**Background**

We inspect dams, intakes, tanks, hulls and harbour structures with our own crews, and repair our own machines. We need a compact, tethered inspection ROV (a remotely operated underwater vehicle) with a camera, lights and a gripper. It is carried to the site by hand and often goes in through a hatch. We expect 250 vehicles a year across our bases.

**Goals**

- Work at 305 m, in fresh water and sea water of 0 to 30 °C.
- Push with 180 N ahead and 110 N astern at a standstill.
- Look up and down through at least 140 degrees without moving the vehicle.
- Hold pipes up to 60.3 mm across, turn what is held, and lift 1.4 kg. The gripper reaches at least 70 mm ahead of everything else, and draws back without tools for carrying.
- If power fails, rise slowly: 0 to 0.5 kg of spare buoyancy at any depth, floating level.
- Let a technician change any thruster, light or electronics unit on site within 30 minutes, with hand tools.

**Constraints**

- Ready to dive with the gripper shut, no more than 700 x 400 x 320 mm and 16 kg. It passes through a round hatch of 450 mm.
- Our console supplies 400 V DC, and the vehicle may take 1,560 W. The tether is 9.6 mm thick and ends in an 8-pin plug with the supply, a data pair, an RS-485 pair and an interlock pair.
- A tether pull of 400 N straight astern must not load the plug.
- It carries our multibeam sonar, looking ahead: 125 x 122 x 62 mm, 0.98 kg, 24 V, 25 W, rated for 300 m, with two M5 threads in each side, 34 mm apart.
- It carries our positioning beacon, with a clear view upward: 56 mm across, 122 mm high, 0.45 kg, 24 V, 6 W, rated for 300 m.

# The design

## What depth, hatch and supply ask for

- Pressure at 305 m: 1,025 x 9.81 x 305 = 3.07 MPa. Every dry housing must carry it.
- 180 N ahead from two propellers is 90 N each. I size each for 100 N.
- 1,560 W covers propulsion, lights and sensors together, so it limits the number of thrusters.
- 1.4 kg is 14 N at the jaws.
- The hatch limits width and height together, so the widest part should lie near mid-height.

## Three thrusters, flat modules, one float

| Choice | Taken | Alternative | Why it loses |
|---|---|---|---|
| Propulsion | two horizontal, one vertical | four, for sideways thrust | 4 x 384 W + 154 W lights + 70 W modules = 1,760 W with all at full thrust, more than the supply |
| Electronics | flat sealed boxes | one round hull | the 124 mm wide boards need a tube over 130 mm across; two boxes are 38 and 29 mm high, and open separately |
| Thruster pods | filled with oil, pressure balanced | dry | a dry pod's shaft seal runs at 1.8 m/s against 31 bar |
| Camera tilt | camera turns inside a fixed dome | whole housing turns | it needs a wet pivot and drive |
| Frame | polyethylene plate | aluminium plate | aluminium sinks with 1.7 kg a litre, which more foam must lift |

The foam float lies on a 12 mm deck, with its top 235 mm above the ground. Two side plates, 154 mm apart inside, enclose the power module, communications module, gripper and sonar. The horizontal thrusters sit outside the plates, within the float's greatest width. The attitude module hangs to port, with ballast to starboard against it.

The deck is 347 mm wide. About an axis 155 mm above the ground, the float's cheeks and the skids both lie some 183 mm out, so the vehicle passes a circle of about 370 mm.

## Thrusters that do not fight the sea

A frameless motor drives each 90 mm propeller directly, in a nozzle with a 92 mm throat. 100 N ahead is estimated to take 0.68 N m at 4,200 rpm: 0.68 x 440 rad/s = 300 W. The motor gives 0.7 N m rated and 1.0 peak. The port propeller is left-handed, so the two horizontal torques cancel.

A sprung piston of 24 mm keeps the oil above sea pressure. The spring gives 66 N full and 40 N empty; over 452 mm² that is 1.5 to 0.9 bar. The shaft seal sees only this. The piston's stem shows the oil level and is the filler. The duct has its own screws, so it comes off a full pod.

The vertical unit pushes hardest downward, against the spare buoyancy. Lifting uses its weaker direction, estimated at 64 N, against a load of 14 N.

## Keeping 3 MPa out of flat boxes

A 5 mm lid over a clear 130 mm square would reach 0.308 x 3.07 x 130² / 5² = 640 MPa, and aluminium 6061-T6 yields near 275. Four ribs inside each large module carry floor and lid. The widest straight gap is then 39 mm, between two ribs; as a simple strip it sees 0.75 x 3.07 x 39² / 5² = 140 MPa. The attitude module has no ribs: across its 46 mm opening the same working gives 195 MPa. Rib ends raise the stress locally, and socket holes of 12.2 mm every 25 mm take about half the communications floor's section. The floors must be worked out with their holes, and thickened if they yield, before a proof test.

Round housings are easier. The camera hull has 3.5 mm of wall: 3.07 x 34 / 3.5 = 30 MPa.

## Grip, wrist and tilt

| Axis | Needed | Given |
|---|---|---|
| Jaws | 14 N held by friction | 1,000 N on the rod: 500 x 14 mm = 7 N m a jaw, 64 N at the tips |
| Wrist | 14 N gripped 30 mm off its centre: 0.42 N m | 0.76 N m rated, 1.15 peak, less the seal's drag |
| Camera tilt | a 12 g camera near its pivot: about 0.001 N m | 0.1 N m rated |

With a friction of 0.2, two jaws hold 2 x 0.2 x 64 = 26 N at the tips. An M6 lead screw moves the rod and locks itself, so the grip stays without power. The rod runs through the hollow wrist spindle, and a swivel between two thrust bearings lets it turn.

The sea pushes the 17 mm spindle and the rod in it inward with 227 mm² x 3.07 = 700 N. With 1,100 N of peak grip, the angular contact bearing takes 1.8 kN against its 2.2 kN. The gripper tube slides 64 mm in two beams; two thumb screws hold it.

## Floating level

Foam of 290 kg/m³ lifts 0.71 kg a litre in fresh water. It fills the float, the stern, the bay between the modules and the space under the power module. Three steel bars trim the vehicle. For the sea, four more bars of 0.09 kg each in water offset the extra 2.5% of lift.

## Materials and processes at 250 a year

| Pieces | Material | Process | What it asks of the shape |
|---|---|---|---|
| Float | rigid polyurethane foam | moulded, sealed | 1 to 2 degrees of draft, parting at the deck |
| Other foam | same | routed, sealed | flat blocks |
| Deck, side plates, transom, skids, saddles, beams | HDPE | routed, drilled | flat outlines; steel inserts for threads, dowels for position |
| Straps, clamps, sonar mounts | acetal | routed | flat outlines, plain holes |
| Pods, camera hull, gripper tube and caps | aluminium 6061-T6, anodised | turned | round seats, O-ring grooves |
| Module housings, lids, light bodies | aluminium 6061-T6, anodised | milled | pockets open to one side |
| Nozzles and their rings | PP-GF30 | injection moulded, welded | hollow sections, draft along the axis |
| Propellers | PA6-GF30 | injection moulded | parting follows the blades |
| Light brackets | aluminium 5052-H32 | laser cut, bent | one thickness |
| Shafts, push rod | stainless steel 316 | turned | diameters in steps |
| Lead nut, wrist wheel | phosphor bronze | milled; hobbed | runs on steel |

Motors, bearings, seals, servo, gearmotors, converters, connectors and dome are bought.

## Power and leads

One 1,500 W converter makes 48 V for everything; two smaller ones make 24 V and 12 V from it. Thrusters and lights plug into two stacks. The port stack carries 2 x 8 + 1.6 = 17.6 A through 30 A contacts. Plugs 19 mm across pass the deck through slots of 20 x 26 mm. Each sensor has its own socket on the communications module.

The tether's cord hooks on an eye bolt in the transom. The tether hangs in a bight behind it, so the cord comes taut before the plug does.

## Building and opening it

Each sealed unit is closed and pressure tested first. The side plates close round the power module and the gripper's two beams; transom, gripper, sonar and attitude module follow. The deck goes on with the communications module, saddles and beacon. Then come lights, horizontal thrusters, stern foam, vertical thruster and camera, then the remaining plugs, and last the float.

For service, four screws free the float and expose camera, lights and upper plugs. The transom's slot lets the power module drop out below.

## Check against the brief

| Target | Verdict |
|---|---|
| 700 x 400 x 320 mm | met: 607 x 347 x 282 mm, jaws forward and shut, beacon on |
| 450 mm hatch | met: about 370 mm, jaws shut |
| 16 kg | to be tested: the budget is 12.3 kg, but a sum of pieces, oil and ballast gives about 14.4 kg, or 14.8 kg with the sea's four bars |
| 305 m | missed by 5 m with the sonar and beacon fitted, which are rated for 300 m; the rest to be tested by proof pressure |
| 180 N ahead, 110 N astern | to be tested: 200 and about 128 N estimated |
| 140 degrees of view | met for the middle of the picture: 160; near both ends the dome's ring shades part of it |
| 60.3 mm pipe | met: open tips stand 157 mm apart, and the larger hollow's radius is 33 mm against the pipe's 30 |
| 70 mm reach | met: 77 mm with the jaws fully open |
| Turning what is held | to be tested: the wrist seal's drag at depth is not known; above 0.76 - 0.42 = 0.34 N m it calls for a stronger gearmotor |
| Stowing without tools | met: 64 mm, by two thumb screws |
| Tether and its 8-pin plug | met: four pairs, on contacts for 600 V and 10 A against 420 V and 7.8 A |
| 1.4 kg lift | to be tested: at the jaws it pitches the nose down with 14 N x 0.28 m = 3.9 N m; the angle must be worked out from the height between the centres of lift and mass |
| 0 to 0.5 kg buoyancy, level | to be tested: 0.2 kg estimated at the surface, 0.08 kg at 305 m (0.02 kg in fresh water of 30 °C, which lifts 14.6 x 0.4% = 0.06 kg less, so the trim must leave more to spare), with nothing in the jaws, which stay shut without power; missed with 1.4 kg in them: 0.08 - 1.4 = -1.32 kg at 305 m, so it sinks; missed too if they are shut on a fixed pipe, which holds it down |
| 1,560 W | to be tested: 1,500 W at 48 V needs 96% conversion; with less, the controller must cap the load lower |
| 400 N tether pull | to be tested: about 9 MPa in the transom; a sideways pull also bends the eye bolt |
| Water to 30 °C | to be tested: the light diodes are estimated near 120 °C, which plain FR4 boards conduct too little heat to keep; copper vias or a metal core, not in the model yet, must carry the heat |
| Unit change in 30 minutes | to be tested |
| Carrying sonar and beacon | met: four M5 screws hold the sonar, and the beacon stands 47 mm above the float; but jaws that are opened upright stand in the sonar's view, so the controls must keep them level while it looks |

These weak spots remain:

- There is no sideways thrust.
- The shaft's preload spring may give as little as 43 N, so full astern thrust can shift a shaft by about 0.2 mm; a stronger spring must prevent this before release.
- A full vertical pod's oil indicator clears the gripper's screws by 1.2 mm.
- Seal drag at depth takes an unmeasured part of the wrist's torque.
- The moulds serve small numbers and are not costed.

Two misses in the model that follows must be settled before its release:

- The buyer must supply a sonar and beacon of the same size and weight that are rated for 305 m, or agree that dives with the present ones end at 300 m.
- The jaws must let go of whatever they hold when power fails, or the buyer must agree that they never grip anything fixed and that the crew hauls a loaded vehicle up by its tether. The lead screw locks itself, so letting go takes stored energy to drive it for up to 11.2 mm / 2.6 mm/s = 4.3 s. Still to be worked out are the size of that store, how the vehicle tells a failure from the console's stop, which cuts the same 400 V, and whether the open jaws slip off a level pipe as the vehicle rises.

design.py (build123d, millimetres) builds the pieces and their assembly, and ends with product, the parts list, where each made piece names the folder of its shop programs. Its other words: bodies: what moves as one, the first standing still; joins: how the copies of a body hold; joints: a tree, each at 0 in the pose drawn; stops: copies that meet at the end of a range; loops: pins that close a linkage; couples: gears, screws, belts and cables; springs: their two ends; cables: drawn only; order: each copy with the way it comes from, and how far; show: about six seconds of the product at work; yearly: how many are made in a year; spec: the ratings, loads, sizes and flows of such a product; drives: what moves each axis; tools: tool points with their payload; balances: it walks, flies, swims or balances. Part 1 of 4:

FILE: design.py
"""Compact three-thruster inspection ROV. The nose points to -y, port is +x, the skids stand on z = 0."""
import math
from functools import cache

from build123d import *


# ---- Float
FLOAT_TOP, FLOAT_HALF, FLOAT_LENGTH, FLOAT_DRAFT = 235, 173, 500, 2
SHOULDER_Y, WAIST, TAIL_HALF, TAIL_Y = 192, (104, 298), 92, 482
ROOF_FLAT, CHEEK_TOP, FLOAT_EDGE = 60, 220, 6
NOSE_SAG, BROW_FOOT, BROW_RUN = 12, 204, 20
LIP_Z, CHEEK_INSIDE, ARCH_R, ARCH_BLEND = 207, 153, 43, 16
TAIL_UNDER, RAMP, LEAD_WAY_TOP = 188, (215, 300), 172
KEEL_HALF, KEEL_Y, PLUG_BAY_END, PLUG_BAY_TOP = 75, (292, 489), 394, 177  # the foam under the tail, and its room for the plugs
WELL_Y, WELL_R, WELL_MOUTH = 228, 50, 10
VENT_Y, VENT_HALF, VENT_LENGTH, VENT_R, VENT_WALL = 313, 55, 74, 13, 2
FLOAT_SCREWS = [(-55, 78), (55, 78), (-16, 476), (16, 476)]
POST_D, POST_TOP, SEAT_D, SEAT_H, DISH_D = 14, 222, 22, 10, 44
BEACON_Y, BEACON_R, BEACON_TOP = 420, 28, 282
BEACON_FOOT, BEACON_SCREWS = (80, 14, 5), [(-34, 0), (34, 0)]
BEACON_LEAD = Vector(14, -35, 8)  # the tip of its gland

# ---- Frame of 12 mm plate
PLATE, DECK_TOP, BAY_HALF, SKID_H = 12, 160, 77, 20
DECK_UNDER, SIDE_X, SIDE_OUT = DECK_TOP - PLATE, BAY_HALF + PLATE / 2, BAY_HALF + PLATE
TRANSOM_Y, TRANSOM_NECK = 443, 39
DECK_SCREWS = [(s * SIDE_X, y) for s in (-1, 1) for y in (66, 200, 310)]
DECK_TAIL_SCREWS = [(s * 26, TRANSOM_Y + PLATE / 2) for s in (-1, 1)]
TRANSOM_SCREW_Z, SKID_SCREW_Y, SKID_ENDS, SKID_W, SKID_SINK = (34, 70), (172, 292, 412), (122, 462), 20, 4.2
POD_STRAP_Y, POD_STRAP_WALL, POD_STRAP_PAD, POD_STRAP_LUG, POD_STRAP_DROP, POD_STRAP_GAP = 414, 7, 8, 13, 40, 0.5
HEAD_SINK = 3.2
DIVE_SLOT, DIVE_SLOTS = (20, 26), [(s * 66.5, y) for s in (-1, 1) for y in (160, 271)]  # the leads' plugs, 19 across, pass through
INSERT_D, INSERT_L = {4: 5, 5: 6}, {4: 8, 5: 10}  # every thread in polyethylene is a stainless insert
DOWEL_D, DOWEL_L, DOWEL_PROUD, DOWEL_TIGHT, DOWEL_SLIP = 4, 16, 6, 3.9, 4.1
DECK_DOWEL_Y, TRANSOM_DOWEL_Z = (133, 255), 43
WINDOW_Y, WINDOW_Z, FIRST_WINDOW_SILL = [(140, 184), (196, 238), (264, 338), (350, 402)], (62, 118), 82
EYE_Z = 92

# ---- Trim. The vehicle floats level in fresh water with 0.2 kg to spare, of which the foam's squeeze at 305 m takes 0.12; the sea takes four more bars, at the low station.
FOAM_DENSITY = 290  # kg/m3
BALLAST, BALLAST_BARS, BALLAST_PITCH, TRIM_STATION, SEA_STATION = (84, 32, 5), 3, 56, (74, 130), (240, 41)  # stations: y, z
STERN_FOAM_T, SLEEVES, SLEEVE_D, SLEEVE_FLANGE, SLEEVE_FLOOR = 45, [(-34, 126), (34, 126)], 14, (22, 3), 33
KEYHOLE_HALF, KEYHOLE_TOP = 35, EYE_Z + 18
BAY_FOAM_T, BAY_FOAM_HALF = 50, 64
KEEL_FOAM, FOAM_FOOT = (138, 139, 18), 8  # no foam comes nearer the ground than this

# ---- Thruster, along its own z from the housing's nose
POD_R, POD_L, STATOR_R, POD_SCREW_R = 25, 68, 20, 22.5
THRUSTER_X, THRUSTER_Z = SIDE_OUT + POD_R, 128
STATOR_Z, ROTOR_Z, ROTOR_R = (28, 62), (30, 60), 12.4
FRONT_BEARING_Z, REAR_BEARING_Z, SHAFT_SEAL_Z, TAIL_END = 21, 63, 70.5, 78
BEARING_SLIP, WAVE_GAP = 0.01, 1  # outer rings slide in their seats (H6)
WAVE_H, WAVE_BORE, WAVE_D = 1.2, 15, 19.2  # the wave spring as it works, once the bearings' play is taken up; it clings in its bore and reaches over the shaft seal's rim
LEDGE_Z, LEAD_Z, PHASE_R = 17.6, 11.5, 13
OIL_WAY_R, OIL_WAY_ANGLES, OIL_WAY_D = 17.6, (-135, 135), 2.5
ROUND_BOARD_R, ROUND_BOARD_SCREWS = 19.7, [(0, -17), (0, 17)]
CAP_FLANGE, CAP_NOSE, CAP_FLOOR, SPIGOT = 3, -17.5, -15, 5.5
PISTON_R, PISTON_Z, STEM_END, PISTON_STROKE, CLIP_Z = 12, (-2.5, 2.5), -22, 3, -19.5  # filled to mid-stroke, the stem with its filler screw stands 6 to 7 proud
PISTON_GROOVE, SPRING_D, SPRING_WIRE, SPRING_FREE = 1.72, 22, 1.7, 24.7  # 66 N full and 40 N empty
NOZZLE_R, THROAT_R, LIP_FRONT, NOZZLE_Z, NOZZLE_END = 59, 46, 62, 71, 108
EAR_R, EAR_T, STRUT_HUB, STRUT_W, STRUT_SKIRT, SKIRT_R = 67, 4, 3, 4, 8, 27.5
PROP_R, PROP_PITCH, BLADES, HUB_R, HUB_Z, COLLET_FLAT = 45, 68, 3, 8.5, (80, 100), 3.4
SHAFT_END, SHAFT_FLAT = 95, 2.5

# ---- Camera, along its own z from the dome's centre
CAMERA_Y, CAMERA_Z, CAMERA_R, HULL_R, HULL_BORE = 24, 180, 40, 34, 30.5
DOME_R, DOME_INSIDE, DOME_FLANGE = 32, 28.5, 34.5
HULL_Z, HULL_FLANGE, CAMERA_CAP, CAMERA_SPIGOT = (-3, -108), 9, 6, 7
DOME_SCREW_R, CAMERA_SCREW_R, DOME_SEAL_R, CAMERA_LEAD_X = 37.3, 36, 31.5, 19
TILT_MODULE, TILT_TEETH, TILT_GEAR_W, TILT_GEAR_SCREW, TILT_RANGE = 0.8, 35, 3, 7.5, 80
SERVO_Z, SERVO_EARS, SERVO_EAR_X = -TILT_MODULE * TILT_TEETH, (-19.7, -47.3), 3
CRADLE_HALF, CRADLE_Z, LENS_R, IMAGER_SCREW = 11.5, (-4, 6), 7, 9.5
ARM_X, TRAY_Y, CHASSIS_SCREWS = (17, 20), (-19, -16), [(-7, 12), (7, 12)]
CAMERA_BOARD, CAMERA_BOARD_Z, CAMERA_BOARD_Y = (42, 42), -73, -11
CAMERA_BOARD_SCREWS = [(x, y) for x in (-16, 16) for y in (-17, 17)]
SADDLE_Y, SADDLE_HALF, SADDLE_UNDER, SADDLE_SCREW_X, STRAP_SCREW_X, STRAP_FOOT = (36.2, 110.8), 47, 138, 60, 42.5, 14

# ---- Lights, z along the beam from the body's face
LIGHT_X, LIGHT_Y, LIGHT_Z, LIGHT_FACE, LIGHT_L, LIGHT_FLANGE = 109, 8, 179, (76, 28), 62, 12
LED_POCKET, LED_DEPTH, WINDOW, BEZEL_T = (58, 15), 7, (67, 24, 5), 7
CUSHION_T = 0.5
BEZEL_SCREWS = [(x, y) for x in (-34.6, 34.6) for y in (-10.6, 10.6)]
LED_SCREWS, LED_LEADS, LED_PITCH, LED_ARRAY_X = [(-25.5, 0), (25.5, 0)], [(0, 1.1), (1, -0.7), (-1, -0.7)], 6.4, 13
LIGHT_BACK_W, LIGHT_BELLY, DRIVER_Z, DRIVER_POCKET, DRIVER_DEPTH = 60, -6, -31, (44, 24), 16
LIGHT_LID, LIGHT_LID_SCREWS = (60, 36, 3), [(x, y) for x in (-27, 27) for y in (-14.5, 14.5)]
DRIVER_SCREWS, DRIVER_LEDGE = [(-18, 0), (18, 0)], 10
FIN_Z, FIN_PITCH, LIGHT_PIVOT_Z, LIGHT_LEAD_Y = -50, 8, -7, 2
BRACKET_T, BRACKET_Y, BRACKET_SCREWS = 2, (-7, 35), [(-20, 24), (20, 24)]

# ---- Power, communications and attitude modules, z from the outside of the floor
BOX, BOX_WALL, BOX_FLOOR, BOX_Y, BOX_SEAL_INSET, BOX_SEAL_R = (154, 155), 12, 5, 363.5, 9.6, 8.9
POWER_H, POWER_TOP, COMMS_H, COMMS_TOP, BOX_MOUNT_Z = 33, 64, 24, DECK_UNDER, 12
BOX_SCREWS = [(x, y) for x in (-73, 73) for y in (-42, 42)] + [(x, y) for x in (-40, 40) for y in (-73.5, 73.5)]
BOX_MOUNT_Y, BOX_RIB, BOX_RIBS = (-71.5, 71.5), (9, 26), [(x, y) for x in (-24, 24) for y in (-27, 27)]
COMMS_MOUNTS, BOX_RELIEF, BOX_FLANGE = [(x, y) for x in (-32, 32) for y in BOX_MOUNT_Y], 6, 11
BOX_BOARD, BOX_BOARD_SCREWS = (124, 116), [(x, y) for x in (-56, 56) for y in (-53, 53)]
POWER_BOARD_Z, COMMS_BOARD_Z, TETHER_Z, PAD_T, PAD_SQUEEZE = 15.5, 13, 17, 1, 0.25
BUS_PORTS, LINK_PORT, BOND_AT, BOND_WIRE_AT = [(-41, 42), (41, 42)], (42, -42), (-56, 61.7), (-29, 54)
COMMS_PORTS = [(x, y) for x in (-42, 42) for y in (-46, -21, 4)]
MAIN_BRICK, MAIN_BRICK_AT, SMALL_BRICK, SMALL_BRICK_AT = (36, 110, 9.5), (0, -5), (23, 39, 9.5), [(-45, 0), (45, 0)]
MAIN_EARS, SMALL_EARS = [(x, y) for x in (-24, 24) for y in (-44.5, 44.5)], [(0, -23.5), (0, 23.5)]  # about the housing's middle; about the brick's
BRICK_BOSS_Z, BRICK_BOSS_D, BRICK_EAR_T = 11, 7, 2
SOCKET_THREAD_L, SOCKET_HOLE, SOCKET_PIN_R, SOCKET_PIN_D, TAIL_HOLE = 9, 12.2, 8.5, 2, 12
PORT_PLUG_X, PORT_PLUG_Y, LINK_PLUG_AT = 54.5, {-46: -38, -21: -16, 4: 6}, (54.5, -37.5)  # the board plugs that the sockets' tails end in
BUS_TERMINALS = [(55, 41), (35, 28)]  # plus and minus of the port at +x
BUS_SOCKET_H, DATA_SOCKET_H, TETHER_SOCKET_H, PLUG_H, PLUG_REACH, LEAD_D, GLAND_H, DUMMY_H = 7, 12, 16, 12, 20, 5, 10, 5
AHRS, AHRS_H, AHRS_Y, AHRS_Z, AHRS_PORT_Z = (70, 160), 21, 205, 111, 11.5
AHRS_SCREWS = [(x, y) for x in (-31, 31) for y in (-56, 0, 56)]
AHRS_MOUNTS, AHRS_BOARD, AHRS_BOARD_Z = [(20, -76), (-20, 76)], (42, 112), 11
AHRS_BOARD_SCREWS, AHRS_PLUG_Y = [(x, y) for x in (-17, 17) for y in (-52, 52)], 46
SONAR, SONAR_HEAD, SONAR_BODY, SONAR_Y, SONAR_Z, SONAR_SCREW_Y, SONAR_LEAD_X = (125, 122, 62), 38, (104, 44), 26, 106, (74, 108), 40

# ---- Gripper, z forward from the jaw pivots
GRIP_Y, GRIP_Z, TUBE_R, TUBE_BORE, TUBE_Z = 4, 40, 23, 21, (-31, -193)
TUBE_MOUTH, TUBE_MOUTH_L, TUBE_CONE_L = 21.7, 7, 2  # the O-rings pass the screw holes untouched, and a 20 degree cone leads them in
PIVOT_X, PIVOT_D, JAW_T, JAW_LENGTH, JAW_TIP_X, JAW_TAIL_R = 14, 5, 6, 110, 27, 5.5
JAW_HOLES, JAW_SLOTS = [(18, 21, 11), (25.5, 39, 13), (29, 57, 11)], [(31, 74, 7, 11), (29, 88, 5, 9)]  # x, z, diameter; x, z, width, length
JAW_CRESTS, JAW_SCALLOP, JAW_SHOULDER = [(10, 36), (17.5, 66), (21.3, 92)], 3.8, (35, 94)  # the hollows between the crests close round pipes to 60.3
JAW_SHUT, JAW_OPEN = -3.2, 8  # the push rod's travel
HEAD_R, HEAD_Z, HEAD_FLAT, HEAD_SLOT_Z, CLEVIS_R, CLEVIS_Z, PIN_PLAY = 22, (-24, 15), 9, -11, 6, (-14.5, 5), 0.3
WRIST_FRONT, WRIST_REAR, TUBE_SCREW_INSET, TUBE_SEAL_INSET = -25, -49, 4, 11.5
WRIST_SEAL, BACK_UP_T, THRUST_BEARING, REAR_BEARING, WRIST_BEARING_Z = (17, 32, 5), 2.5, (15, 28, 7), (15, 24, 5), (-40, -49)  # bore, outside, width
WRIST_MODULE, WHEEL_TEETH, PINION_TEETH, WRIST_GEAR_Z, WHEEL_BORE, WHEEL_FLAT = 0.5, 39, 17, (-51.5, -58), 11, 5
PINION_W, PINION_L, PINION_HUB_D, SET_SCREW_Z, MOTOR_FLAT = 4.5, 7.8, 6.5, 6.2, 1
PINION_BORE_L, PINION_NECK = 7.3, (5, 0.9)  # the neck passes the circlip's lugs
JOURNAL_D, JOURNAL_L, JOURNAL_PLAY = 2.38, 3.3, 0.07  # the pinion's outer bearing, reamed 3/32 inch; its hard anodised skin takes 0.04 of the play
WRIST_MOTOR_Y = WRIST_MODULE * (WHEEL_TEETH + PINION_TEETH) / 2
CUP_R, CUP_BORE, CUP_RIM, CUP_FLOOR, JAW_PLATE_Z = 20.7, 19.2, -46.5, (-60, -63), (-110, -114)
WRIST_MOTOR_SIZE, WRIST_MOTOR_PILOT, WRIST_MOTOR_SCREWS = (13, 50), 6, [(-5, 0), (5, 0)]
JAW_MOTOR_SIZE, JAW_MOTOR_PILOT, JAW_MOTOR_SCREWS = (22, 56), 10, [(-8.5, 0), (8.5, 0)]
PILLARS, PILLAR_R, PILLAR_SPIGOT = [(-16, 0), (16, 0)], 3.5, (5, 2.5)
ROD_R, SWIVEL_BEARING, SWIVEL_Z, SWIVEL_SCREWS = 4, (6, 12, 4.5), (-72, -76), [(-8.5, 0), (8.5, 0)]
ROD_SHOULDER, ROD_END = SWIVEL_Z[0] + SWIVEL_BEARING[2], SWIVEL_Z[1] - SWIVEL_BEARING[2]
NUT_REAR, NUT_W, NUT_POCKET, NUT_BOSS, LEAD_SCREW_D, LEAD_TIP = -104.5, 14.2, 8.2, (10, 7.5), 6, -88
GRIP_SPIGOT, GRIP_CAP, CAP_HOLLOW, TEST_PORT_X, ELBOW = 14, 6, (14.8, 6.5), 12, (6, 16)  # the elbow's lead leaves 6 behind the cap, 16 off the axis
SLACK_BEND, SLACK_Z, SLACK_ANGLE = 4, (-134, -150), 40  # the motors' leads lie in folds beside the jaw motor, so that they can be plugged in with the cap off
STOW, CLAMP_T, CLAMP_TOP, CLAMP_LUG, CLAMP_SCREW_X, CLAMP_END_Z = 64, 16, 70, -13, 32, (47, 64)
TUBE_SCREW_HEAD = 5.7  # the heads of the tube's screws end the gripper's travel
CLAMP_Y = (GRIP_Y - TUBE_Z[0] + TUBE_SCREW_INSET + TUBE_SCREW_HEAD / 2 + STOW, GRIP_Y - TUBE_Z[1] - TUBE_SCREW_INSET - TUBE_SCREW_HEAD / 2 - CLAMP_T)

# ---- Threads and seals
PITCH = {2: 0.4, 2.5: 0.45, 3: 0.5, 4: 0.7, 5: 0.8, 6: 1, 8: 1, 10: 1, 12: 1}  # M8 to M12 are the fine threads of penetrators and sockets
CLEAR = {2: 2.4, 2.5: 2.9, 3: 3.4, 4: 4.5, 5: 5.5, 6: 6.6}
GROOVE_W, GROOVE_DEPTH, BOARD_T = 2.65, 1.5, 1.6  # the groove of a 2 mm O-ring
X, Y, Z = Vector(1, 0, 0), Vector(0, 1, 0), Vector(0, 0, 1)
CUT, KEEP = Mode.SUBTRACT, Mode.INTERSECT
ON = (Align.CENTER, Align.CENTER, Align.MIN)


# ======================================================================== features
def outline(corners, on=Plane.XY):
    """A sketch through corners (u, v); a third number rounds that corner, or chamfers it if negative."""
    with BuildSketch(on) as sketch:
        Polygon(*[c[:2] for c in corners], align=None)
        for u, v, *size in corners:
            if size:
                corner = sketch.vertices().sort_by_distance((u, v, 0))[0]
                fillet(corner, size[0]) if size[0] > 0 else chamfer(corner, -size[0])
    return sketch.sketch


def both_sides(half):
    """The corners of an outline that is symmetric about its v axis."""
    return half + [(-u, *rest) for u, *rest in reversed(half) if u]


def prism(corners, height, on=Plane.XY, mode=Mode.ADD):
    extrude(outline(corners, on), height, dir=on.z_dir, mode=mode)


def turned(*corners, mode=Mode.ADD):
    """Revolves a profile of (radius, z) about z."""
    revolve(outline(corners, Plane.XZ), Axis.Z, mode=mode)


def slab(size, radius, z0, z1, at=(0, 0), on=Plane.XY, mode=Mode.ADD):
    with BuildSketch(on.offset(z0)) as sketch:
        with Locations(at):
            RectangleRounded(*size[:2], radius) if radius else Rectangle(*size[:2])
    extrude(sketch.sketch, z1 - z0, mode=mode)


def rods(points, way, d, length, mode=Mode.ADD):
    with Locations(*[Plane(p, z_dir=way) for p in points]):
        Cylinder(d / 2, length, align=ON, mode=mode)


def holes(points, way, d, depth):
    rods(points, way, d, depth, CUT)


def drilled(points, way, d, depth):
    """A blind hole that ends in the drill's point."""
    holes(points, way, d, depth)
    with Locations(*[Plane(Vector(*p) + way * depth, z_dir=way) for p in points]):
        Cone(d / 2, 0, 0.3 * d, align=ON, mode=CUT)


def tapped(points, way, d, depth):
    """A thread, and the tap drill's hole three pitches deeper."""
    holes(points, way, d, depth)
    holes(points, way, d - PITCH[d], depth + 3 * PITCH[d])


def reamed(points, way, d, depth):
    """A blind reamed hole, and its drill's hole a little deeper."""
    holes(points, way, d, depth)
    holes(points, way, round(d - 0.2, 1), depth + 0.5)


def seal_groove(size, radius, width, depth, on):
    """A face groove round a rounded rectangle, sunk below the plane."""
    with BuildSketch(on) as sketch:
        RectangleRounded(size[0] + width, size[1] + width, radius + width / 2)
        RectangleRounded(size[0] - width, size[1] - width, radius - width / 2, mode=CUT)
    extrude(sketch.sketch, -depth, mode=CUT)


def ring_groove(radius, z, depth=GROOVE_DEPTH, width=GROOVE_W):
    turned((radius - depth, z - width / 2), (radius + 1, z - width / 2), (radius + 1, z + width / 2), (radius - depth, z + width / 2), mode=CUT)


def polar(radius, angle):
    return radius * math.cos(math.radians(angle)), radius * math.sin(math.radians(angle))


def circle_of(radius, count, start=0):
    return [polar(radius, start + 360 * k / count) for k in range(count)]


def level(points, z):
    return [(x, y, z) for x, y in points]


def inset(size, by):
    return size[0] - 2 * by, size[1] - 2 * by


def spur_gear(module, teeth, width, backlash):
    """Involute teeth of 20 degrees, one of them on +x."""
    pitch = module * teeth / 2
    base, tip, root = pitch * math.cos(math.radians(20)), pitch + module, pitch - 1.25 * module
    involute = lambda r: math.degrees(math.tan(a := math.acos(min(base / r, 1))) - a)
    half = lambda r: 90 / teeth - math.degrees(backlash / 2 / pitch) + involute(pitch) - involute(r)
    radii = [root, (root + pitch) / 2, pitch, (pitch + tip) / 2, tip]
    with BuildSketch() as sketch:
        with BuildLine():
            for k in range(teeth):
                a = 360 * k / teeth
                rise, fall = ([polar(r, a + s * half(r)) for r in radii] for s in (-1, 1))
                ThreePointArc(rise[0], rise[2], rise[4])
                Line(rise[4], fall[4])
                ThreePointArc(fall[4], fall[2], fall[0])
                Line(fall[0], polar(root, a + 360 / teeth - half(root)))
        make_face()
    extrude(sketch.sketch, width, dir=Z)


EARS = circle_of(EAR_R, 4, 45)
CAP_SCREWS, DUCT_SCREWS = circle_of(POD_SCREW_R, 4, 45), circle_of(POD_SCREW_R, 4)
OIL_WAYS = [polar(OIL_WAY_R, a) for a in OIL_WAY_ANGLES]
DOME_SCREWS, CAMERA_SCREWS = circle_of(DOME_SCREW_R, 8, 22.5), circle_of(CAMERA_SCREW_R, 4, 45)
TUBE_SCREW_WAYS = [Vector(*p) for p in circle_of(1, 3, 90)]
TRANSOM_EARS = [(s * (THRUSTER_X - EARS[0][0]), THRUSTER_Z + t * EARS[0][1]) for s in (-1, 1) for t in (-1, 1)]
ALONG_Y = Plane.XZ  # u is x, v is z; its normal points to the nose


# ======================================================================== float
def vent_outline(grow):
    """The triangular opening behind the well, its point aft."""
    with BuildSketch(Plane.XY.offset(PLUG_BAY_TOP)) as sketch:
        add(outline(both_sides([(0, VENT_Y + VENT_LENGTH, VENT_R), (VENT_HALF, VENT_Y, VENT_R)])))
        if grow:
            offset(amount=grow)
    return sketch.sketch


@cache
def float_skin():
    """The float's outside: drafted flanks, a roof that falls to the cheeks, and a hollow, raked brow."""
    nose_r = FLOAT_HALF**2 / (2 * NOSE_SAG)
    plan = both_sides([(FLOAT_HALF, -10), (FLOAT_HALF, SHOULDER_Y, 30), (*WAIST, 70), (TAIL_HALF, TAIL_Y, 48), (0, FLOAT_LENGTH + 6, 170)])
    with BuildPart() as part:
        extrude(outline(plan, Plane.XY.offset(DECK_TOP)), FLOAT_TOP - DECK_TOP + 5, dir=Z, taper=FLOAT_DRAFT)
        with BuildSketch(ALONG_Y.offset(20)):
            with BuildLine():
                Line((-ROOF_FLAT, FLOAT_TOP), (ROOF_FLAT, FLOAT_TOP))
                for s in (-1, 1):
                    TangentArc((s * ROOF_FLAT, FLOAT_TOP), (s * (FLOAT_HALF + 2), CHEEK_TOP), tangent=(s, 0))
                Polyline((-FLOAT_HALF - 2, CHEEK_TOP), (-FLOAT_HALF - 2, 0), (FLOAT_HALF + 2, 0), (FLOAT_HALF + 2, CHEEK_TOP))
            make_face()
        extrude(amount=-FLOAT_LENGTH - 40, mode=KEEP)
        brow = [(-30, DECK_TOP - 5), (NOSE_SAG, DECK_TOP - 5), (NOSE_SAG + 2, BROW_FOOT, 25), (NOSE_SAG + 2 + BROW_RUN, FLOAT_TOP + 5), (-30, FLOAT_TOP + 5)]
        centre = Axis((0, NOSE_SAG - nose_r, 0), Z)
        revolve(outline(brow, Plane.YZ).rotate(centre, -12), centre, 24, mode=CUT)
        corners = [e for e in part.edges() if (b := e.bounding_box()).max.Y < 30 and b.size.Z > 2 and abs(b.center().X) > FLOAT_HALF - 6]
        fillet(corners, FLOAT_EDGE + 2)
        roof = [f for f in part.faces() if f.normal_at().Z > 0.95]
        fillet([e for f in roof for e in f.edges() if sum(e in g.edges() for g in roof) == 1], FLOAT_EDGE)
    return part.part


def drafted(corners, z0, z1):
    """Extrudes an anticlockwise outline upward."""
    extrude(outline(corners, Plane.XY.offset(z0)), z1 - z0, dir=Z, taper=FLOAT_DRAFT)


def cones(points, z0, z1, d):
    """Drafted round pockets, d across at z1 and wider at z0."""
    wide = d / 2 + abs(z1 - z0) * math.tan(math.radians(1))
    with Locations(*[Plane((x, y, z0), z_dir=Z * (z1 - z0)) for x, y in points]):
        Cone(wide, d / 2, abs(z1 - z0), align=ON)


@cache
def float_hollows():
    """All that is hollowed out of the float from below."""
    foot, (front, rear) = DECK_TOP - 2, KEEL_Y
    keel = [(KEEL_HALF, front, 6), (KEEL_HALF, TRANSOM_Y - 3, 6), (TRANSOM_NECK - 2, TRANSOM_Y - 3, 4), (TRANSOM_NECK - 2, TRANSOM_Y + PLATE + 3, 4), (54, TRANSOM_Y + PLATE + 3, 5), (54, rear, 14)]
    with BuildPart() as tail:
        prism([(RAMP[0] - 6, foot), (RAMP[1], TAIL_UNDER, 80), (FLOAT_LENGTH + 20, TAIL_UNDER), (FLOAT_LENGTH + 20, foot)], 2 * FLOAT_HALF + 20, Plane.YZ.offset(-FLOAT_HALF - 10))
        extrude(outline(both_sides(keel), Plane.XY.offset(TAIL_UNDER + 1)), TAIL_UNDER + 2 - foot, dir=-Z, taper=FLOAT_DRAFT, mode=CUT)
    with BuildPart() as part:
        with BuildSketch(ALONG_Y.offset(15)) as mouth:  # under the lip, which blends into the arch
            add(outline(both_sides([(CHEEK_INSIDE + 2, foot), (CHEEK_INSIDE, LIP_Z, 9)])))
            with Locations((0, CAMERA_Z)):
                Circle(ARCH_R)
            split(bisect_by=Plane.XZ.offset(-foot), keep=Keep.BOTTOM)
            fillet([v for v in mouth.vertices() if abs(v.X) < ARCH_R and abs(v.Y - LIP_Z) < 0.1], ARCH_BLEND)
        extrude(amount=-50)
        with BuildSketch(ALONG_Y.offset(14)):  # the camera's arch
            with BuildLine():
                (x, z) = polar(ARCH_R, 5)
                ThreePointArc((-x, CAMERA_Z + z), (0, CAMERA_Z + ARCH_R), (x, CAMERA_Z + z))
                Polyline((x, CAMERA_Z + z), (x + 2, foot), (-x - 2, foot), (-x, CAMERA_Z + z))
            make_face()
        extrude(amount=-150)
        for y in SADDLE_Y:
            drafted(both_sides([(SADDLE_HALF + 4, y - 5, 5), (SADDLE_HALF + 4, y + PLATE + 5, 5)]), foot, CAMERA_Z + STRAP_FOOT + 7)
        drafted(both_sides([(ARCH_R + 4, 128, 6), (ARCH_R + 4, 160, 6)]), foot, CAMERA_Z + ARCH_R - 1)
        drafted(both_sides([(ARCH_R + 2, 140, 6), (ARCH_R + 16, 186, 6)]), foot, TAIL_UNDER + 2)
        light = [(66, 20), (CHEEK_INSIDE + 1, 20), (CHEEK_INSIDE + 1, 90, 12), (66, 90, 5)]
        gland = [(94, 80), (124, 80), (120, 118, 12), (86, 118, 8)]
        leads = [(94, 80), (124, 80), (120, 118, 20), (90, 150, 20), (90, 300), (30, 300), (30, 150), (54, 140, 8), (62, 116, 20)]
        for corners, top in ((light, LIP_Z - 8), (gland, TAIL_UNDER - 1), (leads, LEAD_WAY_TOP)):
            drafted(corners, foot, top)
            drafted([(-x, *rest) for x, *rest in reversed(corners)], foot, top)
        add(tail.part)
        drafted(both_sides([(KEEL_HALF + 5, front - 5), (KEEL_HALF + 5, PLUG_BAY_END)]), foot, PLUG_BAY_TOP)
        cones([(0, BEACON_Y)], foot, PLUG_BAY_TOP, 2 * BEACON_R + 1)
        drafted(both_sides([(BEACON_FOOT[0] / 2 + 2, BEACON_Y + s * (BEACON_FOOT[1] / 2 + 2), 6) for s in (-1, 1)]), foot, DECK_TOP + BEACON_FOOT[2] + 4)
        drafted(both_sides([(BEACON_LEAD.X + 7, PLUG_BAY_END - 4), (BEACON_LEAD.X + 7, BEACON_Y)]), foot, PLUG_BAY_TOP)
        cones([(0, WELL_Y)], foot, DECK_TOP + NOZZLE_END - NOZZLE_Z + EAR_T + 2, 2 * NOZZLE_R + 3)
        cones(FLOAT_SCREWS, foot, POST_TOP, POST_D + 0.6)
    return part.part


@cache
def float_openings():
    """What is sunk into the float from above: well, vent, beacon hole and screw seats."""
    over, floor = FLOAT_TOP + 2, DECK_TOP + NOZZLE_END - NOZZLE_Z + EAR_T + 2
    with BuildPart() as well:
        turned((0, floor), (WELL_R, floor), (WELL_R + 1, FLOAT_TOP - 1, WELL_MOUTH), (WELL_R + WELL_MOUTH + 8, over), (0, over))
    with BuildPart() as part:
        with Locations((0, WELL_Y)):
            add(well.part)
        extrude(vent_outline(VENT_WALL), over - PLUG_BAY_TOP, dir=Z, taper=-1)
        cones([(0, BEACON_Y)], over, PLUG_BAY_TOP, 2 * BEACON_R + 1)
        cones(FLOAT_SCREWS, over, POST_TOP, SEAT_D + 0.1)
        with Locations(*level(FLOAT_SCREWS[:2], POST_TOP + SEAT_H)):
            Cone(DISH_D / 2 - 2, DISH_D / 2 + 1.5, 5, align=ON)
    return part.part


@cache
def make_float():
    with BuildPart() as part:
        add(float_skin())
        add(float_hollows(), mode=CUT)
        add(float_openings(), mode=CUT)
    return part.part


def make_vent_liner():
    with BuildPart() as part:
        extrude(vent_outline(VENT_WALL - 0.1), FLOAT_TOP - PLUG_BAY_TOP, dir=Z, taper=-1)
        extrude(vent_outline(0), FLOAT_TOP - PLUG_BAY_TOP, dir=Z, taper=-1, mode=CUT)
    return part.part


def make_float_seat():
    with BuildPart() as part:
        turned((CLEAR[6] / 2, 0), (SEAT_D / 2, 0, -0.5), (SEAT_D / 2, SEAT_H + 1, -1), (6, SEAT_H + 1, -0.5), (6, 6), (CLEAR[6] / 2, 6))
    return part.part


def make_float_post():
    height = POST_TOP - DECK_TOP
    with BuildPart() as part:
        turned((0, 0), (POST_D / 2, 0, -0.5), (POST_D / 2, height, -1), (0, height))
        tapped([(0, 0, 0)], Z, 6, 16)
        tapped([(0, 0, height)], -Z, 6, 16)
    return part.part


def make_stern_foam():
    """Fills the stern round the nozzles, with an arch for the hand that mates the tether and hooks on its relief; its y is the vehicle's z"""
    heel, side = BAY_HALF - 1, THRUSTER_X - NOZZLE_R - 2
    under = TRANSOM_SCREW_Z[1] - 6  # the wings pass under the upper screws of the transom, and have holes over the lower ones
    half = [(KEYHOLE_HALF, KEYHOLE_TOP, 20), (KEYHOLE_HALF, FOAM_FOOT, 4), (heel, FOAM_FOOT, 4), (heel, SKID_H + 2, 6.5), (SIDE_OUT + 8, SKID_H + 2, 6), (SIDE_OUT + 8, under, 4), (side, under, 10), (side, DECK_UNDER - 4, 6)]
    with BuildPart() as part:
        prism(both_sides(half), STERN_FOAM_T)
        holes(level(SLEEVES + [(s * SIDE_X, TRANSOM_SCREW_Z[0]) for s in (-1, 1)], 0), Z, SLEEVE_D + 0.4, STERN_FOAM_T)
        holes(level(SLEEVES, STERN_FOAM_T), -Z, SLEEVE_FLANGE[0] + 0.6, SLEEVE_FLANGE[1])
    return part.part


def make_foam_sleeve():
    flange, under = SLEEVE_FLANGE[0] / 2, STERN_FOAM_T - SLEEVE_FLANGE[1]
    with BuildPart() as part:
        turned((CLEAR[5] / 2, 0), (SLEEVE_D / 2, 0, -0.5), (SLEEVE_D / 2, under), (flange, under), (flange, STERN_FOAM_T, -0.8), (5.25, STERN_FOAM_T, -0.5), (5.25, SLEEVE_FLOOR), (CLEAR[5] / 2, SLEEVE_FLOOR))
    return part.part


def make_bay_foam():
    """Lies between the two modules, inside the lid's screws and clear of the power module's plugs; about the modules' middle"""
    end, tongue, (x, y) = BOX[1] / 2 - 8, 25, LINK_PORT
    starboard = [(-tongue, end, 6), (-tongue, 40, 7), (-BAY_FOAM_HALF, 1, 6), (-BAY_FOAM_HALF, y + 12.5, 3), (12.5 - x, y + 12.5, 10), (12.5 - x, y - 12.5, 10), (-BAY_FOAM_HALF, y - 12.5, 3), (-BAY_FOAM_HALF, -end, 6)]
    with BuildPart() as part:
        prism(starboard + [(BAY_FOAM_HALF, -end, 6), (BAY_FOAM_HALF, 1, 6), (tongue, 40, 7), (tongue, end, 6)], BAY_FOAM_T)
    return part.part


def make_keel_foam():
    """Lies under the power module, inside the lid's screws"""
    with BuildPart() as part:
        slab(KEEL_FOAM, 8, 0, KEEL_FOAM[2])
    return part.part


# ======================================================================== frame
def sunk_holes(points, top, d=5):
    holes(level(points, top), -Z, CLEAR[d], PLATE)
    holes(level(points, top), -Z, 2 * d + 1, HEAD_SINK)


SADDLE_SCREWS = [(s * SADDLE_SCREW_X, y + PLATE / 2) for s in (-1, 1) for y in SADDLE_Y]
COMMS_SCREWS = [(x, BOX_Y + y) for x, y in COMMS_MOUNTS]
DECK_INSERTS = [(x, BEACON_Y + y) for x, y in BEACON_SCREWS] + [(x, WELL_Y + y) for x, y in EARS] + [(s * LIGHT_X + x, LIGHT_Y - LIGHT_PIVOT_Z + y) for s in (-1, 1) for x, y in BRACKET_SCREWS]
DOWEL_SUNK = DOWEL_L - DOWEL_PROUD


def make_deck():
    """Lies in the vehicle's x and y."""
    edge = FLOAT_HALF + 0.5
    half = [(SADDLE_HALF + 0.3, 150, 8), (SADDLE_HALF + 0.3, 10, 4), (edge, 0, 8), (edge, SHOULDER_Y - 4, 25), (SIDE_OUT, WAIST[1] - 6, 30), (SIDE_OUT, TRANSOM_Y - 4, 5), (TRANSOM_NECK - 0.5, TRANSOM_Y - 4, 3.5), (TRANSOM_NECK - 0.5, 490, 14)]
    with BuildPart() as part:
        prism(both_sides(half), PLATE)
        holes([(0, WELL_Y, 0)], Z, 2 * NOZZLE_R + 1, PLATE)
        slab((114, 78), 12, 0, PLATE, (0, BOX_Y - 21), mode=CUT)  # over the communications ports
        for at in DIVE_SLOTS:
            slab(DIVE_SLOT, 6, 0, PLATE, at, mode=CUT)
        for s in (-1, 1):
            prism([(s * 104, 104, 8), (s * 156, 104, 8), (s * 156, 184, 12), (s * 104, 246, 6)], PLATE, mode=CUT)
        sunk_holes(DECK_SCREWS + DECK_TAIL_SCREWS + SADDLE_SCREWS + COMMS_SCREWS, PLATE)
        holes([(s * SIDE_X, POD_STRAP_Y, 0) for s in (-1, 1)], Z, CLEAR[5], PLATE)
        holes(level(FLOAT_SCREWS, 0), Z, CLEAR[6], PLATE)
        holes(level(DECK_INSERTS, 0), Z, INSERT_D[5], PLATE)
        holes([(s * SIDE_X, y, 0) for s in (-1, 1) for y in DECK_DOWEL_Y], Z, DOWEL_SLIP, PLATE)
    return part.part


POWER_MOUNTS = [(BOX_Y + y, POWER_TOP - BOX_MOUNT_Z) for y in BOX_MOUNT_Y]
CLAMP_MOUNTS = [(y + CLAMP_T / 2, z) for y in CLAMP_Y for z in CLAMP_END_Z]
TRIM_MOUNTS, SEA_MOUNTS = ([(y + s * BALLAST_PITCH / 2, z) for s in (-1, 1)] for y, z in (TRIM_STATION, SEA_STATION))
AHRS_HOLES = [(AHRS_Y + y, AHRS_Z - x) for x, y in AHRS_MOUNTS]
SIDE_INSERTS, TOP_INSERT_Y = TRIM_MOUNTS + SEA_MOUNTS + [(POD_STRAP_Y, THRUSTER_Z - POD_STRAP_DROP)], [y for x, y in DECK_SCREWS if x > 0] + [POD_STRAP_Y]
BEAM_DOWEL_Z = sum(CLAMP_END_Z) / 2


def make_port_plate():
    """Its x is the vehicle's y, its y the vehicle's z, and its top the outside."""
    with BuildPart() as part:
        prism([(20, DECK_UNDER), (20, DECK_UNDER - 12, 10), (SKID_ENDS[0], SKID_H, 10), (TRANSOM_Y, SKID_H), (TRANSOM_Y, DECK_UNDER)], PLATE)
        for k, (front, rear) in enumerate(WINDOW_Y):
            sill, head = WINDOW_Z[0] if k else FIRST_WINDOW_SILL, WINDOW_Z[1]
            prism([(front, sill, 6), (rear, sill, 6), (rear, head, 6), (front, head, 6)], PLATE, mode=CUT)
        sunk_holes(POWER_MOUNTS + CLAMP_MOUNTS + [(y, SONAR_Z) for y in SONAR_SCREW_Y], PLATE)
        holes(level(AHRS_HOLES, 0), Z, INSERT_D[4], PLATE)
        holes(level(SIDE_INSERTS, 0), Z, INSERT_D[5], PLATE)
        drilled([(y, DECK_UNDER, PLATE / 2) for y in TOP_INSERT_Y], -Y, INSERT_D[5], 18)
        drilled([(y, SKID_H, PLATE / 2) for y in SKID_SCREW_Y], Y, INSERT_D[4], 16)
        drilled([(TRANSOM_Y, z, PLATE / 2) for z in TRANSOM_SCREW_Z], -X, INSERT_D[5], 15)
        drilled([(y, DECK_UNDER, PLATE / 2) for y in DECK_DOWEL_Y], -Y, DOWEL_TIGHT, DOWEL_SUNK)
        drilled([(TRANSOM_Y, TRANSOM_DOWEL_Z, PLATE / 2)], -X, DOWEL_TIGHT, DOWEL_SUNK)
        drilled([(y + CLAMP_T / 2, BEAM_DOWEL_Z, 0) for y in CLAMP_Y], Z, DOWEL_SLIP, DOWEL_PROUD + 0.5)
    return part.part


def make_starboard_plate():
    with BuildPart() as part:
        add(mirror(make_port_plate(), Plane.YZ, mode=Mode.PRIVATE))
    return part.part


def make_transom():
    """Carries the nozzles and takes the tether's pull; the slot lets the power module drop out; its y is the vehicle's z"""
    horn = THRUSTER_Z + EARS[0][1] + 9
    with BuildPart() as part:
        prism(both_sides([(16, POWER_TOP - TETHER_Z + 16, 15), (16, SKID_H, 4), (SIDE_OUT, SKID_H, 4), (SIDE_OUT, THRUSTER_Z - 46), (76, THRUSTER_Z - 26), (76, horn, 5), (TRANSOM_NECK + 12, horn, 8), (TRANSOM_NECK, DECK_TOP + 4, 8), (TRANSOM_NECK, DECK_UNDER - 6, 3.2), (TRANSOM_NECK - 6.5, DECK_UNDER - 6, 3.2), (TRANSOM_NECK - 6.5, DECK_UNDER)]), PLATE)
        holes([(s * THRUSTER_X, THRUSTER_Z, 0) for s in (-1, 1)], Z, 2 * NOZZLE_R + 1, PLATE)
        holes([(0, EYE_Z, 0)], Z, CLEAR[6], PLATE)
        holes(level(TRANSOM_EARS + SLEEVES, 0), Z, INSERT_D[5], PLATE)
        holes([(s * SIDE_X, z, 0) for s in (-1, 1) for z in TRANSOM_SCREW_Z], Z, CLEAR[5], PLATE)
        holes([(s * SIDE_X, TRANSOM_DOWEL_Z, 0) for s in (-1, 1)], Z, DOWEL_SLIP, PLATE)
        drilled([(x, DECK_UNDER, PLATE / 2) for x, y in DECK_TAIL_SCREWS], -Y, INSERT_D[5], 18)
    return part.part


def make_skid():
    """Drawn upside down, about its middle screw; it stands out only to +x, and leaves the bay open"""
    screws = [(0, y - SKID_SCREW_Y[1]) for y in SKID_SCREW_Y]
    with BuildPart() as part:
        slab((SKID_W, SKID_ENDS[1] - SKID_ENDS[0]), 9, 0, SKID_H, (SKID_W / 2 - PLATE / 2 + 0.3, 0))
        holes(level(screws, 0), Z, CLEAR[4], SKID_H)
        holes(level(screws, SKID_H), -Z, 8, SKID_SINK)
    return part.part


def make_pod_strap():
    """Hooks over the deck and draws a thruster's pod against the side plate; about the pod's axis, x outboard"""
    deck, outer, plate = DECK_TOP - THRUSTER_Z, POD_R + POD_STRAP_WALL, POD_STRAP_GAP - POD_R
    top, seat, toe = deck + POD_STRAP_PAD, POD_STRAP_LUG - POD_R, -POD_STRAP_DROP - 6.5
    with BuildPart() as part:
        prism([(-POD_R - PLATE, deck), (-20, deck, 4), (-10, POD_R, 4), (0, POD_R), (0, -POD_R), (plate, -POD_R), (plate, toe), (seat, toe, 2), (seat, -outer, 3.2), (outer, -outer, 30), (outer, 22, 18), (0, top, 20), (-POD_R - PLATE, top, 2)], PLATE)
        holes([(0, 0, 0)], Z, 2 * POD_R, PLATE)
        holes([(SIDE_X - THRUSTER_X, top, PLATE / 2)], -Y, CLEAR[5], POD_STRAP_PAD)
        holes([(seat, -POD_STRAP_DROP, PLATE / 2)], -X, CLEAR[5], seat - plate)
    return part.part


def make_ballast():
    with BuildPart() as part:
        slab(BALLAST, 4, 0, BALLAST[2])
        holes([(s * BALLAST_PITCH / 2, 0, 0) for s in (-1, 1)], Z, CLEAR[5], BALLAST[2])
    return part.part


def make_camera_saddle():
    """About the camera's axis"""
    under, wing = SADDLE_UNDER - CAMERA_Z, DECK_UNDER - CAMERA_Z
    with BuildPart() as part:
        prism(both_sides([(SADDLE_HALF + 6, under, 4), (SADDLE_HALF + 9, under - 2, 2), (BAY_HALF - 4, under - 2, 2), (BAY_HALF - 4, wing), (SADDLE_HALF + 6.5, wing), (SADDLE_HALF + 6.5, wing - 3.3, 3.2), (SADDLE_HALF, wing - 3.3, 3.2), (SADDLE_HALF, -0.5)]), PLATE)
        holes([(0, 0, 0)], Z, 2 * HULL_R, PLATE)
        holes([(s * SADDLE_SCREW_X, wing, PLATE / 2) for s in (-1, 1)], -Y, INSERT_D[5], wing - under + 2)
        drilled([(s * STRAP_SCREW_X, -0.5, PLATE / 2) for s in (-1, 1)], -Y, INSERT_D[4], 13)
    return part.part


def make_camera_strap():
    with BuildPart() as part:
        with BuildSketch() as sketch:
            Circle(HULL_R + 5)
            with Locations((0, STRAP_FOOT / 2)):
                Rectangle(2 * SADDLE_HALF, STRAP_FOOT)
            Circle(HULL_R, mode=CUT)
            split(bisect_by=Plane.XZ.offset(-0.5), keep=Keep.BOTTOM)
            fillet([v for v in sketch.vertices() if v.Y > 1 and abs(v.X) < SADDLE_HALF - 1], 3.2)
        extrude(amount=PLATE)
        holes([(s * STRAP_SCREW_X, 0, PLATE / 2) for s in (-1, 1)], Y, CLEAR[4], STRAP_FOOT)
    return part.part


def make_gripper_beam():
    """Spans the bay over the gripper, about the gripper's axis"""
    top = CLAMP_TOP - GRIP_Z
    with BuildPart() as part:
        prism(both_sides([(BAY_HALF, 1), (BAY_HALF, top)]), CLAMP_T)
        holes([(0, 0, 0)], Z, 2 * TUBE_R, CLAMP_T)
        drilled([(s * CLAMP_SCREW_X, 1, CLAMP_T / 2) for s in (-1, 1)], Y, INSERT_D[5], 14)
        for s in (-1, 1):
            drilled([(s * BAY_HALF, z - GRIP_Z, CLAMP_T / 2) for z in CLAMP_END_Z], X * -s, INSERT_D[5], 18)
            drilled([(s * BAY_HALF, BEAM_DOWEL_Z - GRIP_Z, CLAMP_T / 2)], X * -s, DOWEL_TIGHT, DOWEL_SUNK)
    return part.part


def beam_cap(top, play):
    with BuildPart() as part:
        prism(both_sides([(13, -TUBE_R - 5, 8), (CLAMP_SCREW_X - 7, CLAMP_LUG, 3.5), (CLAMP_SCREW_X + 7, CLAMP_LUG, 2), (CLAMP_SCREW_X + 7, top)]), CLAMP_T)
        holes([(0, 0, 0)], Z, 2 * TUBE_R + play, CLAMP_T)
        holes([(s * CLAMP_SCREW_X, CLAMP_LUG, CLAMP_T / 2) for s in (-1, 1)], Y, CLEAR[5], top - CLAMP_LUG)
    return part.part


def make_gripper_clamp():
    """Stands 2 off the rear beam, so that its thumb screws squeeze the tube"""
    return beam_cap(-1, 0)


def make_gripper_guide():
    """Closes on the front beam and lets the tube slide"""
    return beam_cap(1, 0.5)


def make_sonar_mount():
    reach, thick = SONAR_SCREW_Y[1] - SONAR_SCREW_Y[0], BAY_HALF - SONAR_BODY[0] / 2
    with BuildPart() as part:
        slab((reach + 18, 20), 8, 0, thick, (reach / 2, 0))
        holes([(0, 0, 0), (reach, 0, 0)], Z, CLEAR[5], thick)
    return part.part


# ======================================================================== thruster
def make_thruster_housing():
    seat, bore = FRONT_BEARING_Z, (16 + BEARING_SLIP) / 2
    with BuildPart() as part:
        turned((POD_R, 0, -0.3), (POD_R, POD_L, -0.3), (STATOR_R, POD_L, -0.6), (STATOR_R, STATOR_Z[0]), (STATOR_R - 1, STATOR_Z[0]), (STATOR_R - 1, seat + 5), (bore, seat + 5, -0.3), (bore, seat),
               (7, seat), (7, LEDGE_Z + 2), (14.8, LEDGE_Z + 2), (14.8, LEDGE_Z), (STATOR_R, LEDGE_Z), (STATOR_R, 0, -0.6))  # seat of a 688 bearing
        tapped(level(CAP_SCREWS, 0), Z, 2.5, 6)
        tapped(level(CAP_SCREWS + DUCT_SCREWS, POD_L), -Z, 2.5, 7)
        tapped(level(ROUND_BOARD_SCREWS, LEDGE_Z), Z, 2, 4.2)
        holes([(*polar(PHASE_R - 0.5, a), LEDGE_Z) for a in (150, 180, 210)], Z, 3, 9)  # phase leads
        holes(level(OIL_WAYS, LEDGE_Z), Z, OIL_WAY_D, 9)
        holes([(POD_R + 1, 0, LEAD_Z)], -X, 14, 2.2)
        holes([(POD_R, 0, LEAD_Z)], -X, 8, 7)
    return part.part


def make_thruster_nose():
    """The compensator's cylinder."""
    with BuildPart() as part:
        turned((3.1, CAP_FLOOR), (PISTON_R, CAP_FLOOR), (PISTON_R, SPIGOT, -0.4), (STATOR_R - 0.03, SPIGOT, -0.4), (STATOR_R - 0.03, 0), (POD_R, 0, -0.3), (POD_R, -CAP_FLANGE, -0.3),
               (19.5, -CAP_FLANGE), (17, CAP_NOSE, 9), (6.5, CAP_NOSE), (6.5, CLIP_Z + PISTON_STROKE), (3.1, CLIP_Z + PISTON_STROKE))
        ring_groove(STATOR_R, SPIGOT / 2 - 0.2)
        holes(level(CAP_SCREWS, 0), -Z, CLEAR[2.5], CAP_FLANGE)
        holes(level(circle_of(8, 2), CAP_FLOOR), -Z, 1.5, 5)  # the sea reaches the piston's back
    return part.part


def make_compensator_piston():
    """Its hollow stem is the oil indicator and the filler."""
    with BuildPart() as part:
        turned((1.25, PISTON_Z[1]), (PISTON_R - 0.08, PISTON_Z[1], -0.3), (PISTON_R - 0.08, PISTON_Z[0], -0.3), (4.5, PISTON_Z[0]), (4.5, CAP_FLOOR + PISTON_STROKE), (3, CAP_FLOOR + PISTON_STROKE), (3, STEM_END, -0.2), (1.25, STEM_END))
        ring_groove(PISTON_R, sum(PISTON_Z) / 2, PISTON_GROOVE)
        ring_groove(3, CLIP_Z - 0.37, 0.5, 0.74)  # DIN 6799 size 5
        holes([(0, 0, STEM_END)], Z, 3, 8.5)
    return part.part

def make_compensator_spring():
    with BuildPart() as part:
        rods([(0, 0, 0)], Z, SPRING_D, PISTON_Z[0] - CAP_FLOOR)
        holes([(0, 0, 0)], Z, SPRING_D - 2 * SPRING_WIRE, PISTON_Z[0] - CAP_FLOOR)
    return part.part


def make_thruster_tail():
    """The shaft seal goes in from the oil's side, and the oil presses it against the end wall."""
    front, seat, wall, bore = POD_L - SPIGOT, REAR_BEARING_Z + 6 + WAVE_GAP, SHAFT_SEAL_Z + 5, (19 + BEARING_SLIP) / 2
    with BuildPart() as part:
        turned((bore, front, -0.3), (STATOR_R - 0.03, front, -0.4), (STATOR_R - 0.03, POD_L), (POD_R, POD_L, -0.3), (POD_R, NOZZLE_Z, -0.3), (14, NOZZLE_Z), (14, TAIL_END, -0.8), (4.5, TAIL_END, -0.4),
               (4.5, wall), (8, wall), (8, SHAFT_SEAL_Z), (8.2, seat), (bore, seat))  # seats of an 8 x 16 x 5 seal and a 698 bearing
        ring_groove(STATOR_R, POD_L - SPIGOT / 2 + 0.2)
        holes(level(CAP_SCREWS + DUCT_SCREWS, POD_L), Z, CLEAR[2.5], CAP_FLANGE)
    return part.part


def make_thruster_shaft():
    journal = 4.003  # k5
    with BuildPart() as part:
        turned((0, FRONT_BEARING_Z), (journal, FRONT_BEARING_Z, -0.4), (journal, FRONT_BEARING_Z + 5), (4.98, FRONT_BEARING_Z + 5, -0.2), (4.98, ROTOR_Z[1]), (6, ROTOR_Z[1]), (6, REAR_BEARING_Z - 1),
               (5, REAR_BEARING_Z - 1), (5, REAR_BEARING_Z), (journal, REAR_BEARING_Z), (journal, TAIL_END + 1, -0.5), (3, TAIL_END + 1), (3, SHAFT_END, -0.4), (0, SHAFT_END))
        slab((2, 8), 0, HUB_Z[0] + 6, SHAFT_END, (SHAFT_FLAT + 1, 0), mode=CUT)
    return part.part


def lip_hollow():
    with BuildPart() as part:
        turned((NOZZLE_R - 3, NOZZLE_Z), (NOZZLE_R - 3.3, LIP_FRONT + 3, 2.4), (THROAT_R + 4, LIP_FRONT + 3, 2.4), (THROAT_R + 3.7, NOZZLE_Z))
    return part.part


def strut_ring(ears):
    """The nozzle's inlet lip on four struts, with mounting ears at these angles."""
    inner, face, hollow = THROAT_R + 0.5, NOZZLE_Z, lip_hollow()
    with BuildPart() as part:
        turned((inner, face), (inner + 0.6, LIP_FRONT, 5), (NOZZLE_R - 0.6, LIP_FRONT, 5), (NOZZLE_R, face))
        add(hollow, mode=CUT)
        turned((inner + 2, face), (inner + 3.2, face), (inner + 3.1, face + 2), (inner + 2.1, face + 2))  # locates the nozzle
        turned((14.1, face), (POD_R + 0.15, face), (POD_R + 0.3, face - STRUT_SKIRT), (SKIRT_R - 0.2, face - STRUT_SKIRT), (SKIRT_R, face), (SKIRT_R - 0.1, face + STRUT_HUB), (17, face + STRUT_HUB), (16, TAIL_END), (14.3, TAIL_END))
        for angle in range(45, 360, 90):
            way = Vector(*polar(1, angle))
            across = lambda r: Plane(way * r, x_dir=Z.cross(way), z_dir=way)
            prism(both_sides([(1.2, face - STRUT_SKIRT + 1), (STRUT_W / 2, face)]), inner + 3 - SKIRT_R + 1, across(SKIRT_R - 1))
            prism(both_sides([(STRUT_W / 2, face), (1.2, face + STRUT_HUB)]), inner - 0.5 - SKIRT_R + 1, across(SKIRT_R - 1))
            if angle in ears:
                ear = [(NOZZLE_R - 2.5, -9), (EAR_R + 7, -6, 5), (EAR_R + 7, 6, 5), (NOZZLE_R - 2.5, 9)]
                extrude(outline(ear, Plane((0, 0, face), x_dir=way, z_dir=-Z)), EAR_T, dir=-Z, taper=1)
                holes([way * EAR_R + Z * face], -Z, CLEAR[5], EAR_T)
        holes(level(DUCT_SCREWS, face), Z, CLEAR[2.5], STRUT_HUB)
        holes(level(CAP_SCREWS, face), Z, 5, STRUT_HUB)  # clear of the tail's own screws, so that the duct comes off a full pod
    return part.part


def make_strut_ring():
    """Of a horizontal thruster: its two ears lie inboard."""
    return strut_ring((45, 135))


def make_well_ring():
    """Of the vertical thruster, which hangs in the deck by four ears."""
    return strut_ring((45, 135, 225, 315))


NOZZLE_SKIN = [(THROAT_R + 0.5, NOZZLE_Z), (NOZZLE_R, NOZZLE_Z), (NOZZLE_R - 1.5, NOZZLE_Z + 13, 60), (THROAT_R + 2.2, NOZZLE_END), (THROAT_R, NOZZLE_END)]


@cache
def make_nozzle():
    """A foil section, cored from the front; the hollow floods through two notches."""
    with BuildPart() as part:
        turned(*NOZZLE_SKIN)
        turned((THROAT_R + 2.3, NOZZLE_Z), (NOZZLE_R - 1.9, NOZZLE_Z), (NOZZLE_R - 3.4, NOZZLE_Z + 12.6, 58), (THROAT_R + 3.7, NOZZLE_END - 9), (THROAT_R + 2.6, NOZZLE_END - 9), mode=CUT)
        for s in (-1, 1):
            prism(both_sides([(2.5, NOZZLE_Z), (2, NOZZLE_Z + 2)]), 6, Plane((s * (NOZZLE_R - 4), 0, 0), x_dir=Y * s, z_dir=X * s), mode=CUT)
    return part.part


def helix_section(angle, hand, corners):
    """A section through the propeller's axis, its z counted from the blades' helicoid."""
    rise = sum(HUB_Z) / 2 + PROP_PITCH * angle / 360
    way = Vector(*polar(1, hand * angle))
    return Face(Wire.make_polygon([way * r + Z * (rise + z) for r, z in corners]))


def ahead_of_blades(hand):
    """All that lies ahead of the parting, which follows each blade and drops back to the next."""
    section = [(3, -45), (80, -45), (80, 0), (3, 0)]
    rising = [helix_section(a, hand, section) for a in range(-50, 51, 10)]
    following = rising[0].rotate(Axis.Z, hand * 360 / BLADES)
    with BuildPart() as sector:
        loft(rising)
        loft([rising[-1], following], ruled=True)
    with BuildPart() as part:
        with PolarLocations(0, BLADES):
            add(sector.part)
    return part.part


def collet_shape(grow, mode):
    turned((0, HUB_Z[0] - 0.5), (5.6 + grow, HUB_Z[0] - 0.5), (4.2 + grow, HUB_Z[0] + 8), (4.1 + grow, HUB_Z[1] + grow * 40 - 1.5), (0, HUB_Z[1] + grow * 40 - 1.5), mode=mode)


@cache
def make_propeller(hand=1):
    edge = [(7, -40), (18, -42), (30, -38), (40, -22), (PROP_R, 4)], [(PROP_R, 26), (41, 38), (30, 43), (18, 42), (7, 40)]  # radius, angle
    with BuildPart() as blade:
        thick = [(a, 1 - 0.5 * (a / 48) ** 2) for a in range(-48, 49, 12)]
        loft([helix_section(a, hand, [(6, -1.6 * t), (PROP_R + 2, -0.8 * t), (PROP_R + 2, 0.8 * t), (6, 1.6 * t)]) for a, t in thick])
        lead, trail = ([polar(r, hand * a) for r, a in side] for side in edge)
        with BuildSketch(Plane.XY.offset(HUB_Z[0] - 5)):
            with BuildLine():
                Spline(lead)
                ThreePointArc(lead[-1], polar(PROP_R, hand * 15), trail[0])
                Spline(trail)
                Polyline(trail[-1], (4, 0), lead[0])
            make_face()
        extrude(amount=HUB_Z[1] - HUB_Z[0] + 10, dir=Z, mode=KEEP)
    with BuildPart() as core_side:
        turned((0, HUB_Z[0]), (HUB_R - 0.5, HUB_Z[0]), (HUB_R - 0.2, HUB_Z[1]), (0, HUB_Z[1]))
    with BuildPart() as part:
        turned((0, HUB_Z[0]), (HUB_R + 0.2, HUB_Z[0]), (HUB_R - 0.1, HUB_Z[1]), (0, HUB_Z[1]))  # the hub's draft turns at the parting
        add(ahead_of_blades(hand), mode=CUT)
        add(core_side.part)
        with PolarLocations(0, BLADES):
            add(blade.part)
        collet_shape(0.04, CUT)
        for s in (-1, 1):
            slab((2, 7), 0, HUB_Z[1] - 6, HUB_Z[1], (s * (COLLET_FLAT + 1.05), 0))  # keyed to the collet's flats
    return part.part


def make_left_propeller():
    with BuildPart() as part:
        add(mirror(make_propeller(), Plane.XZ, mode=Mode.PRIVATE))
    return part.part
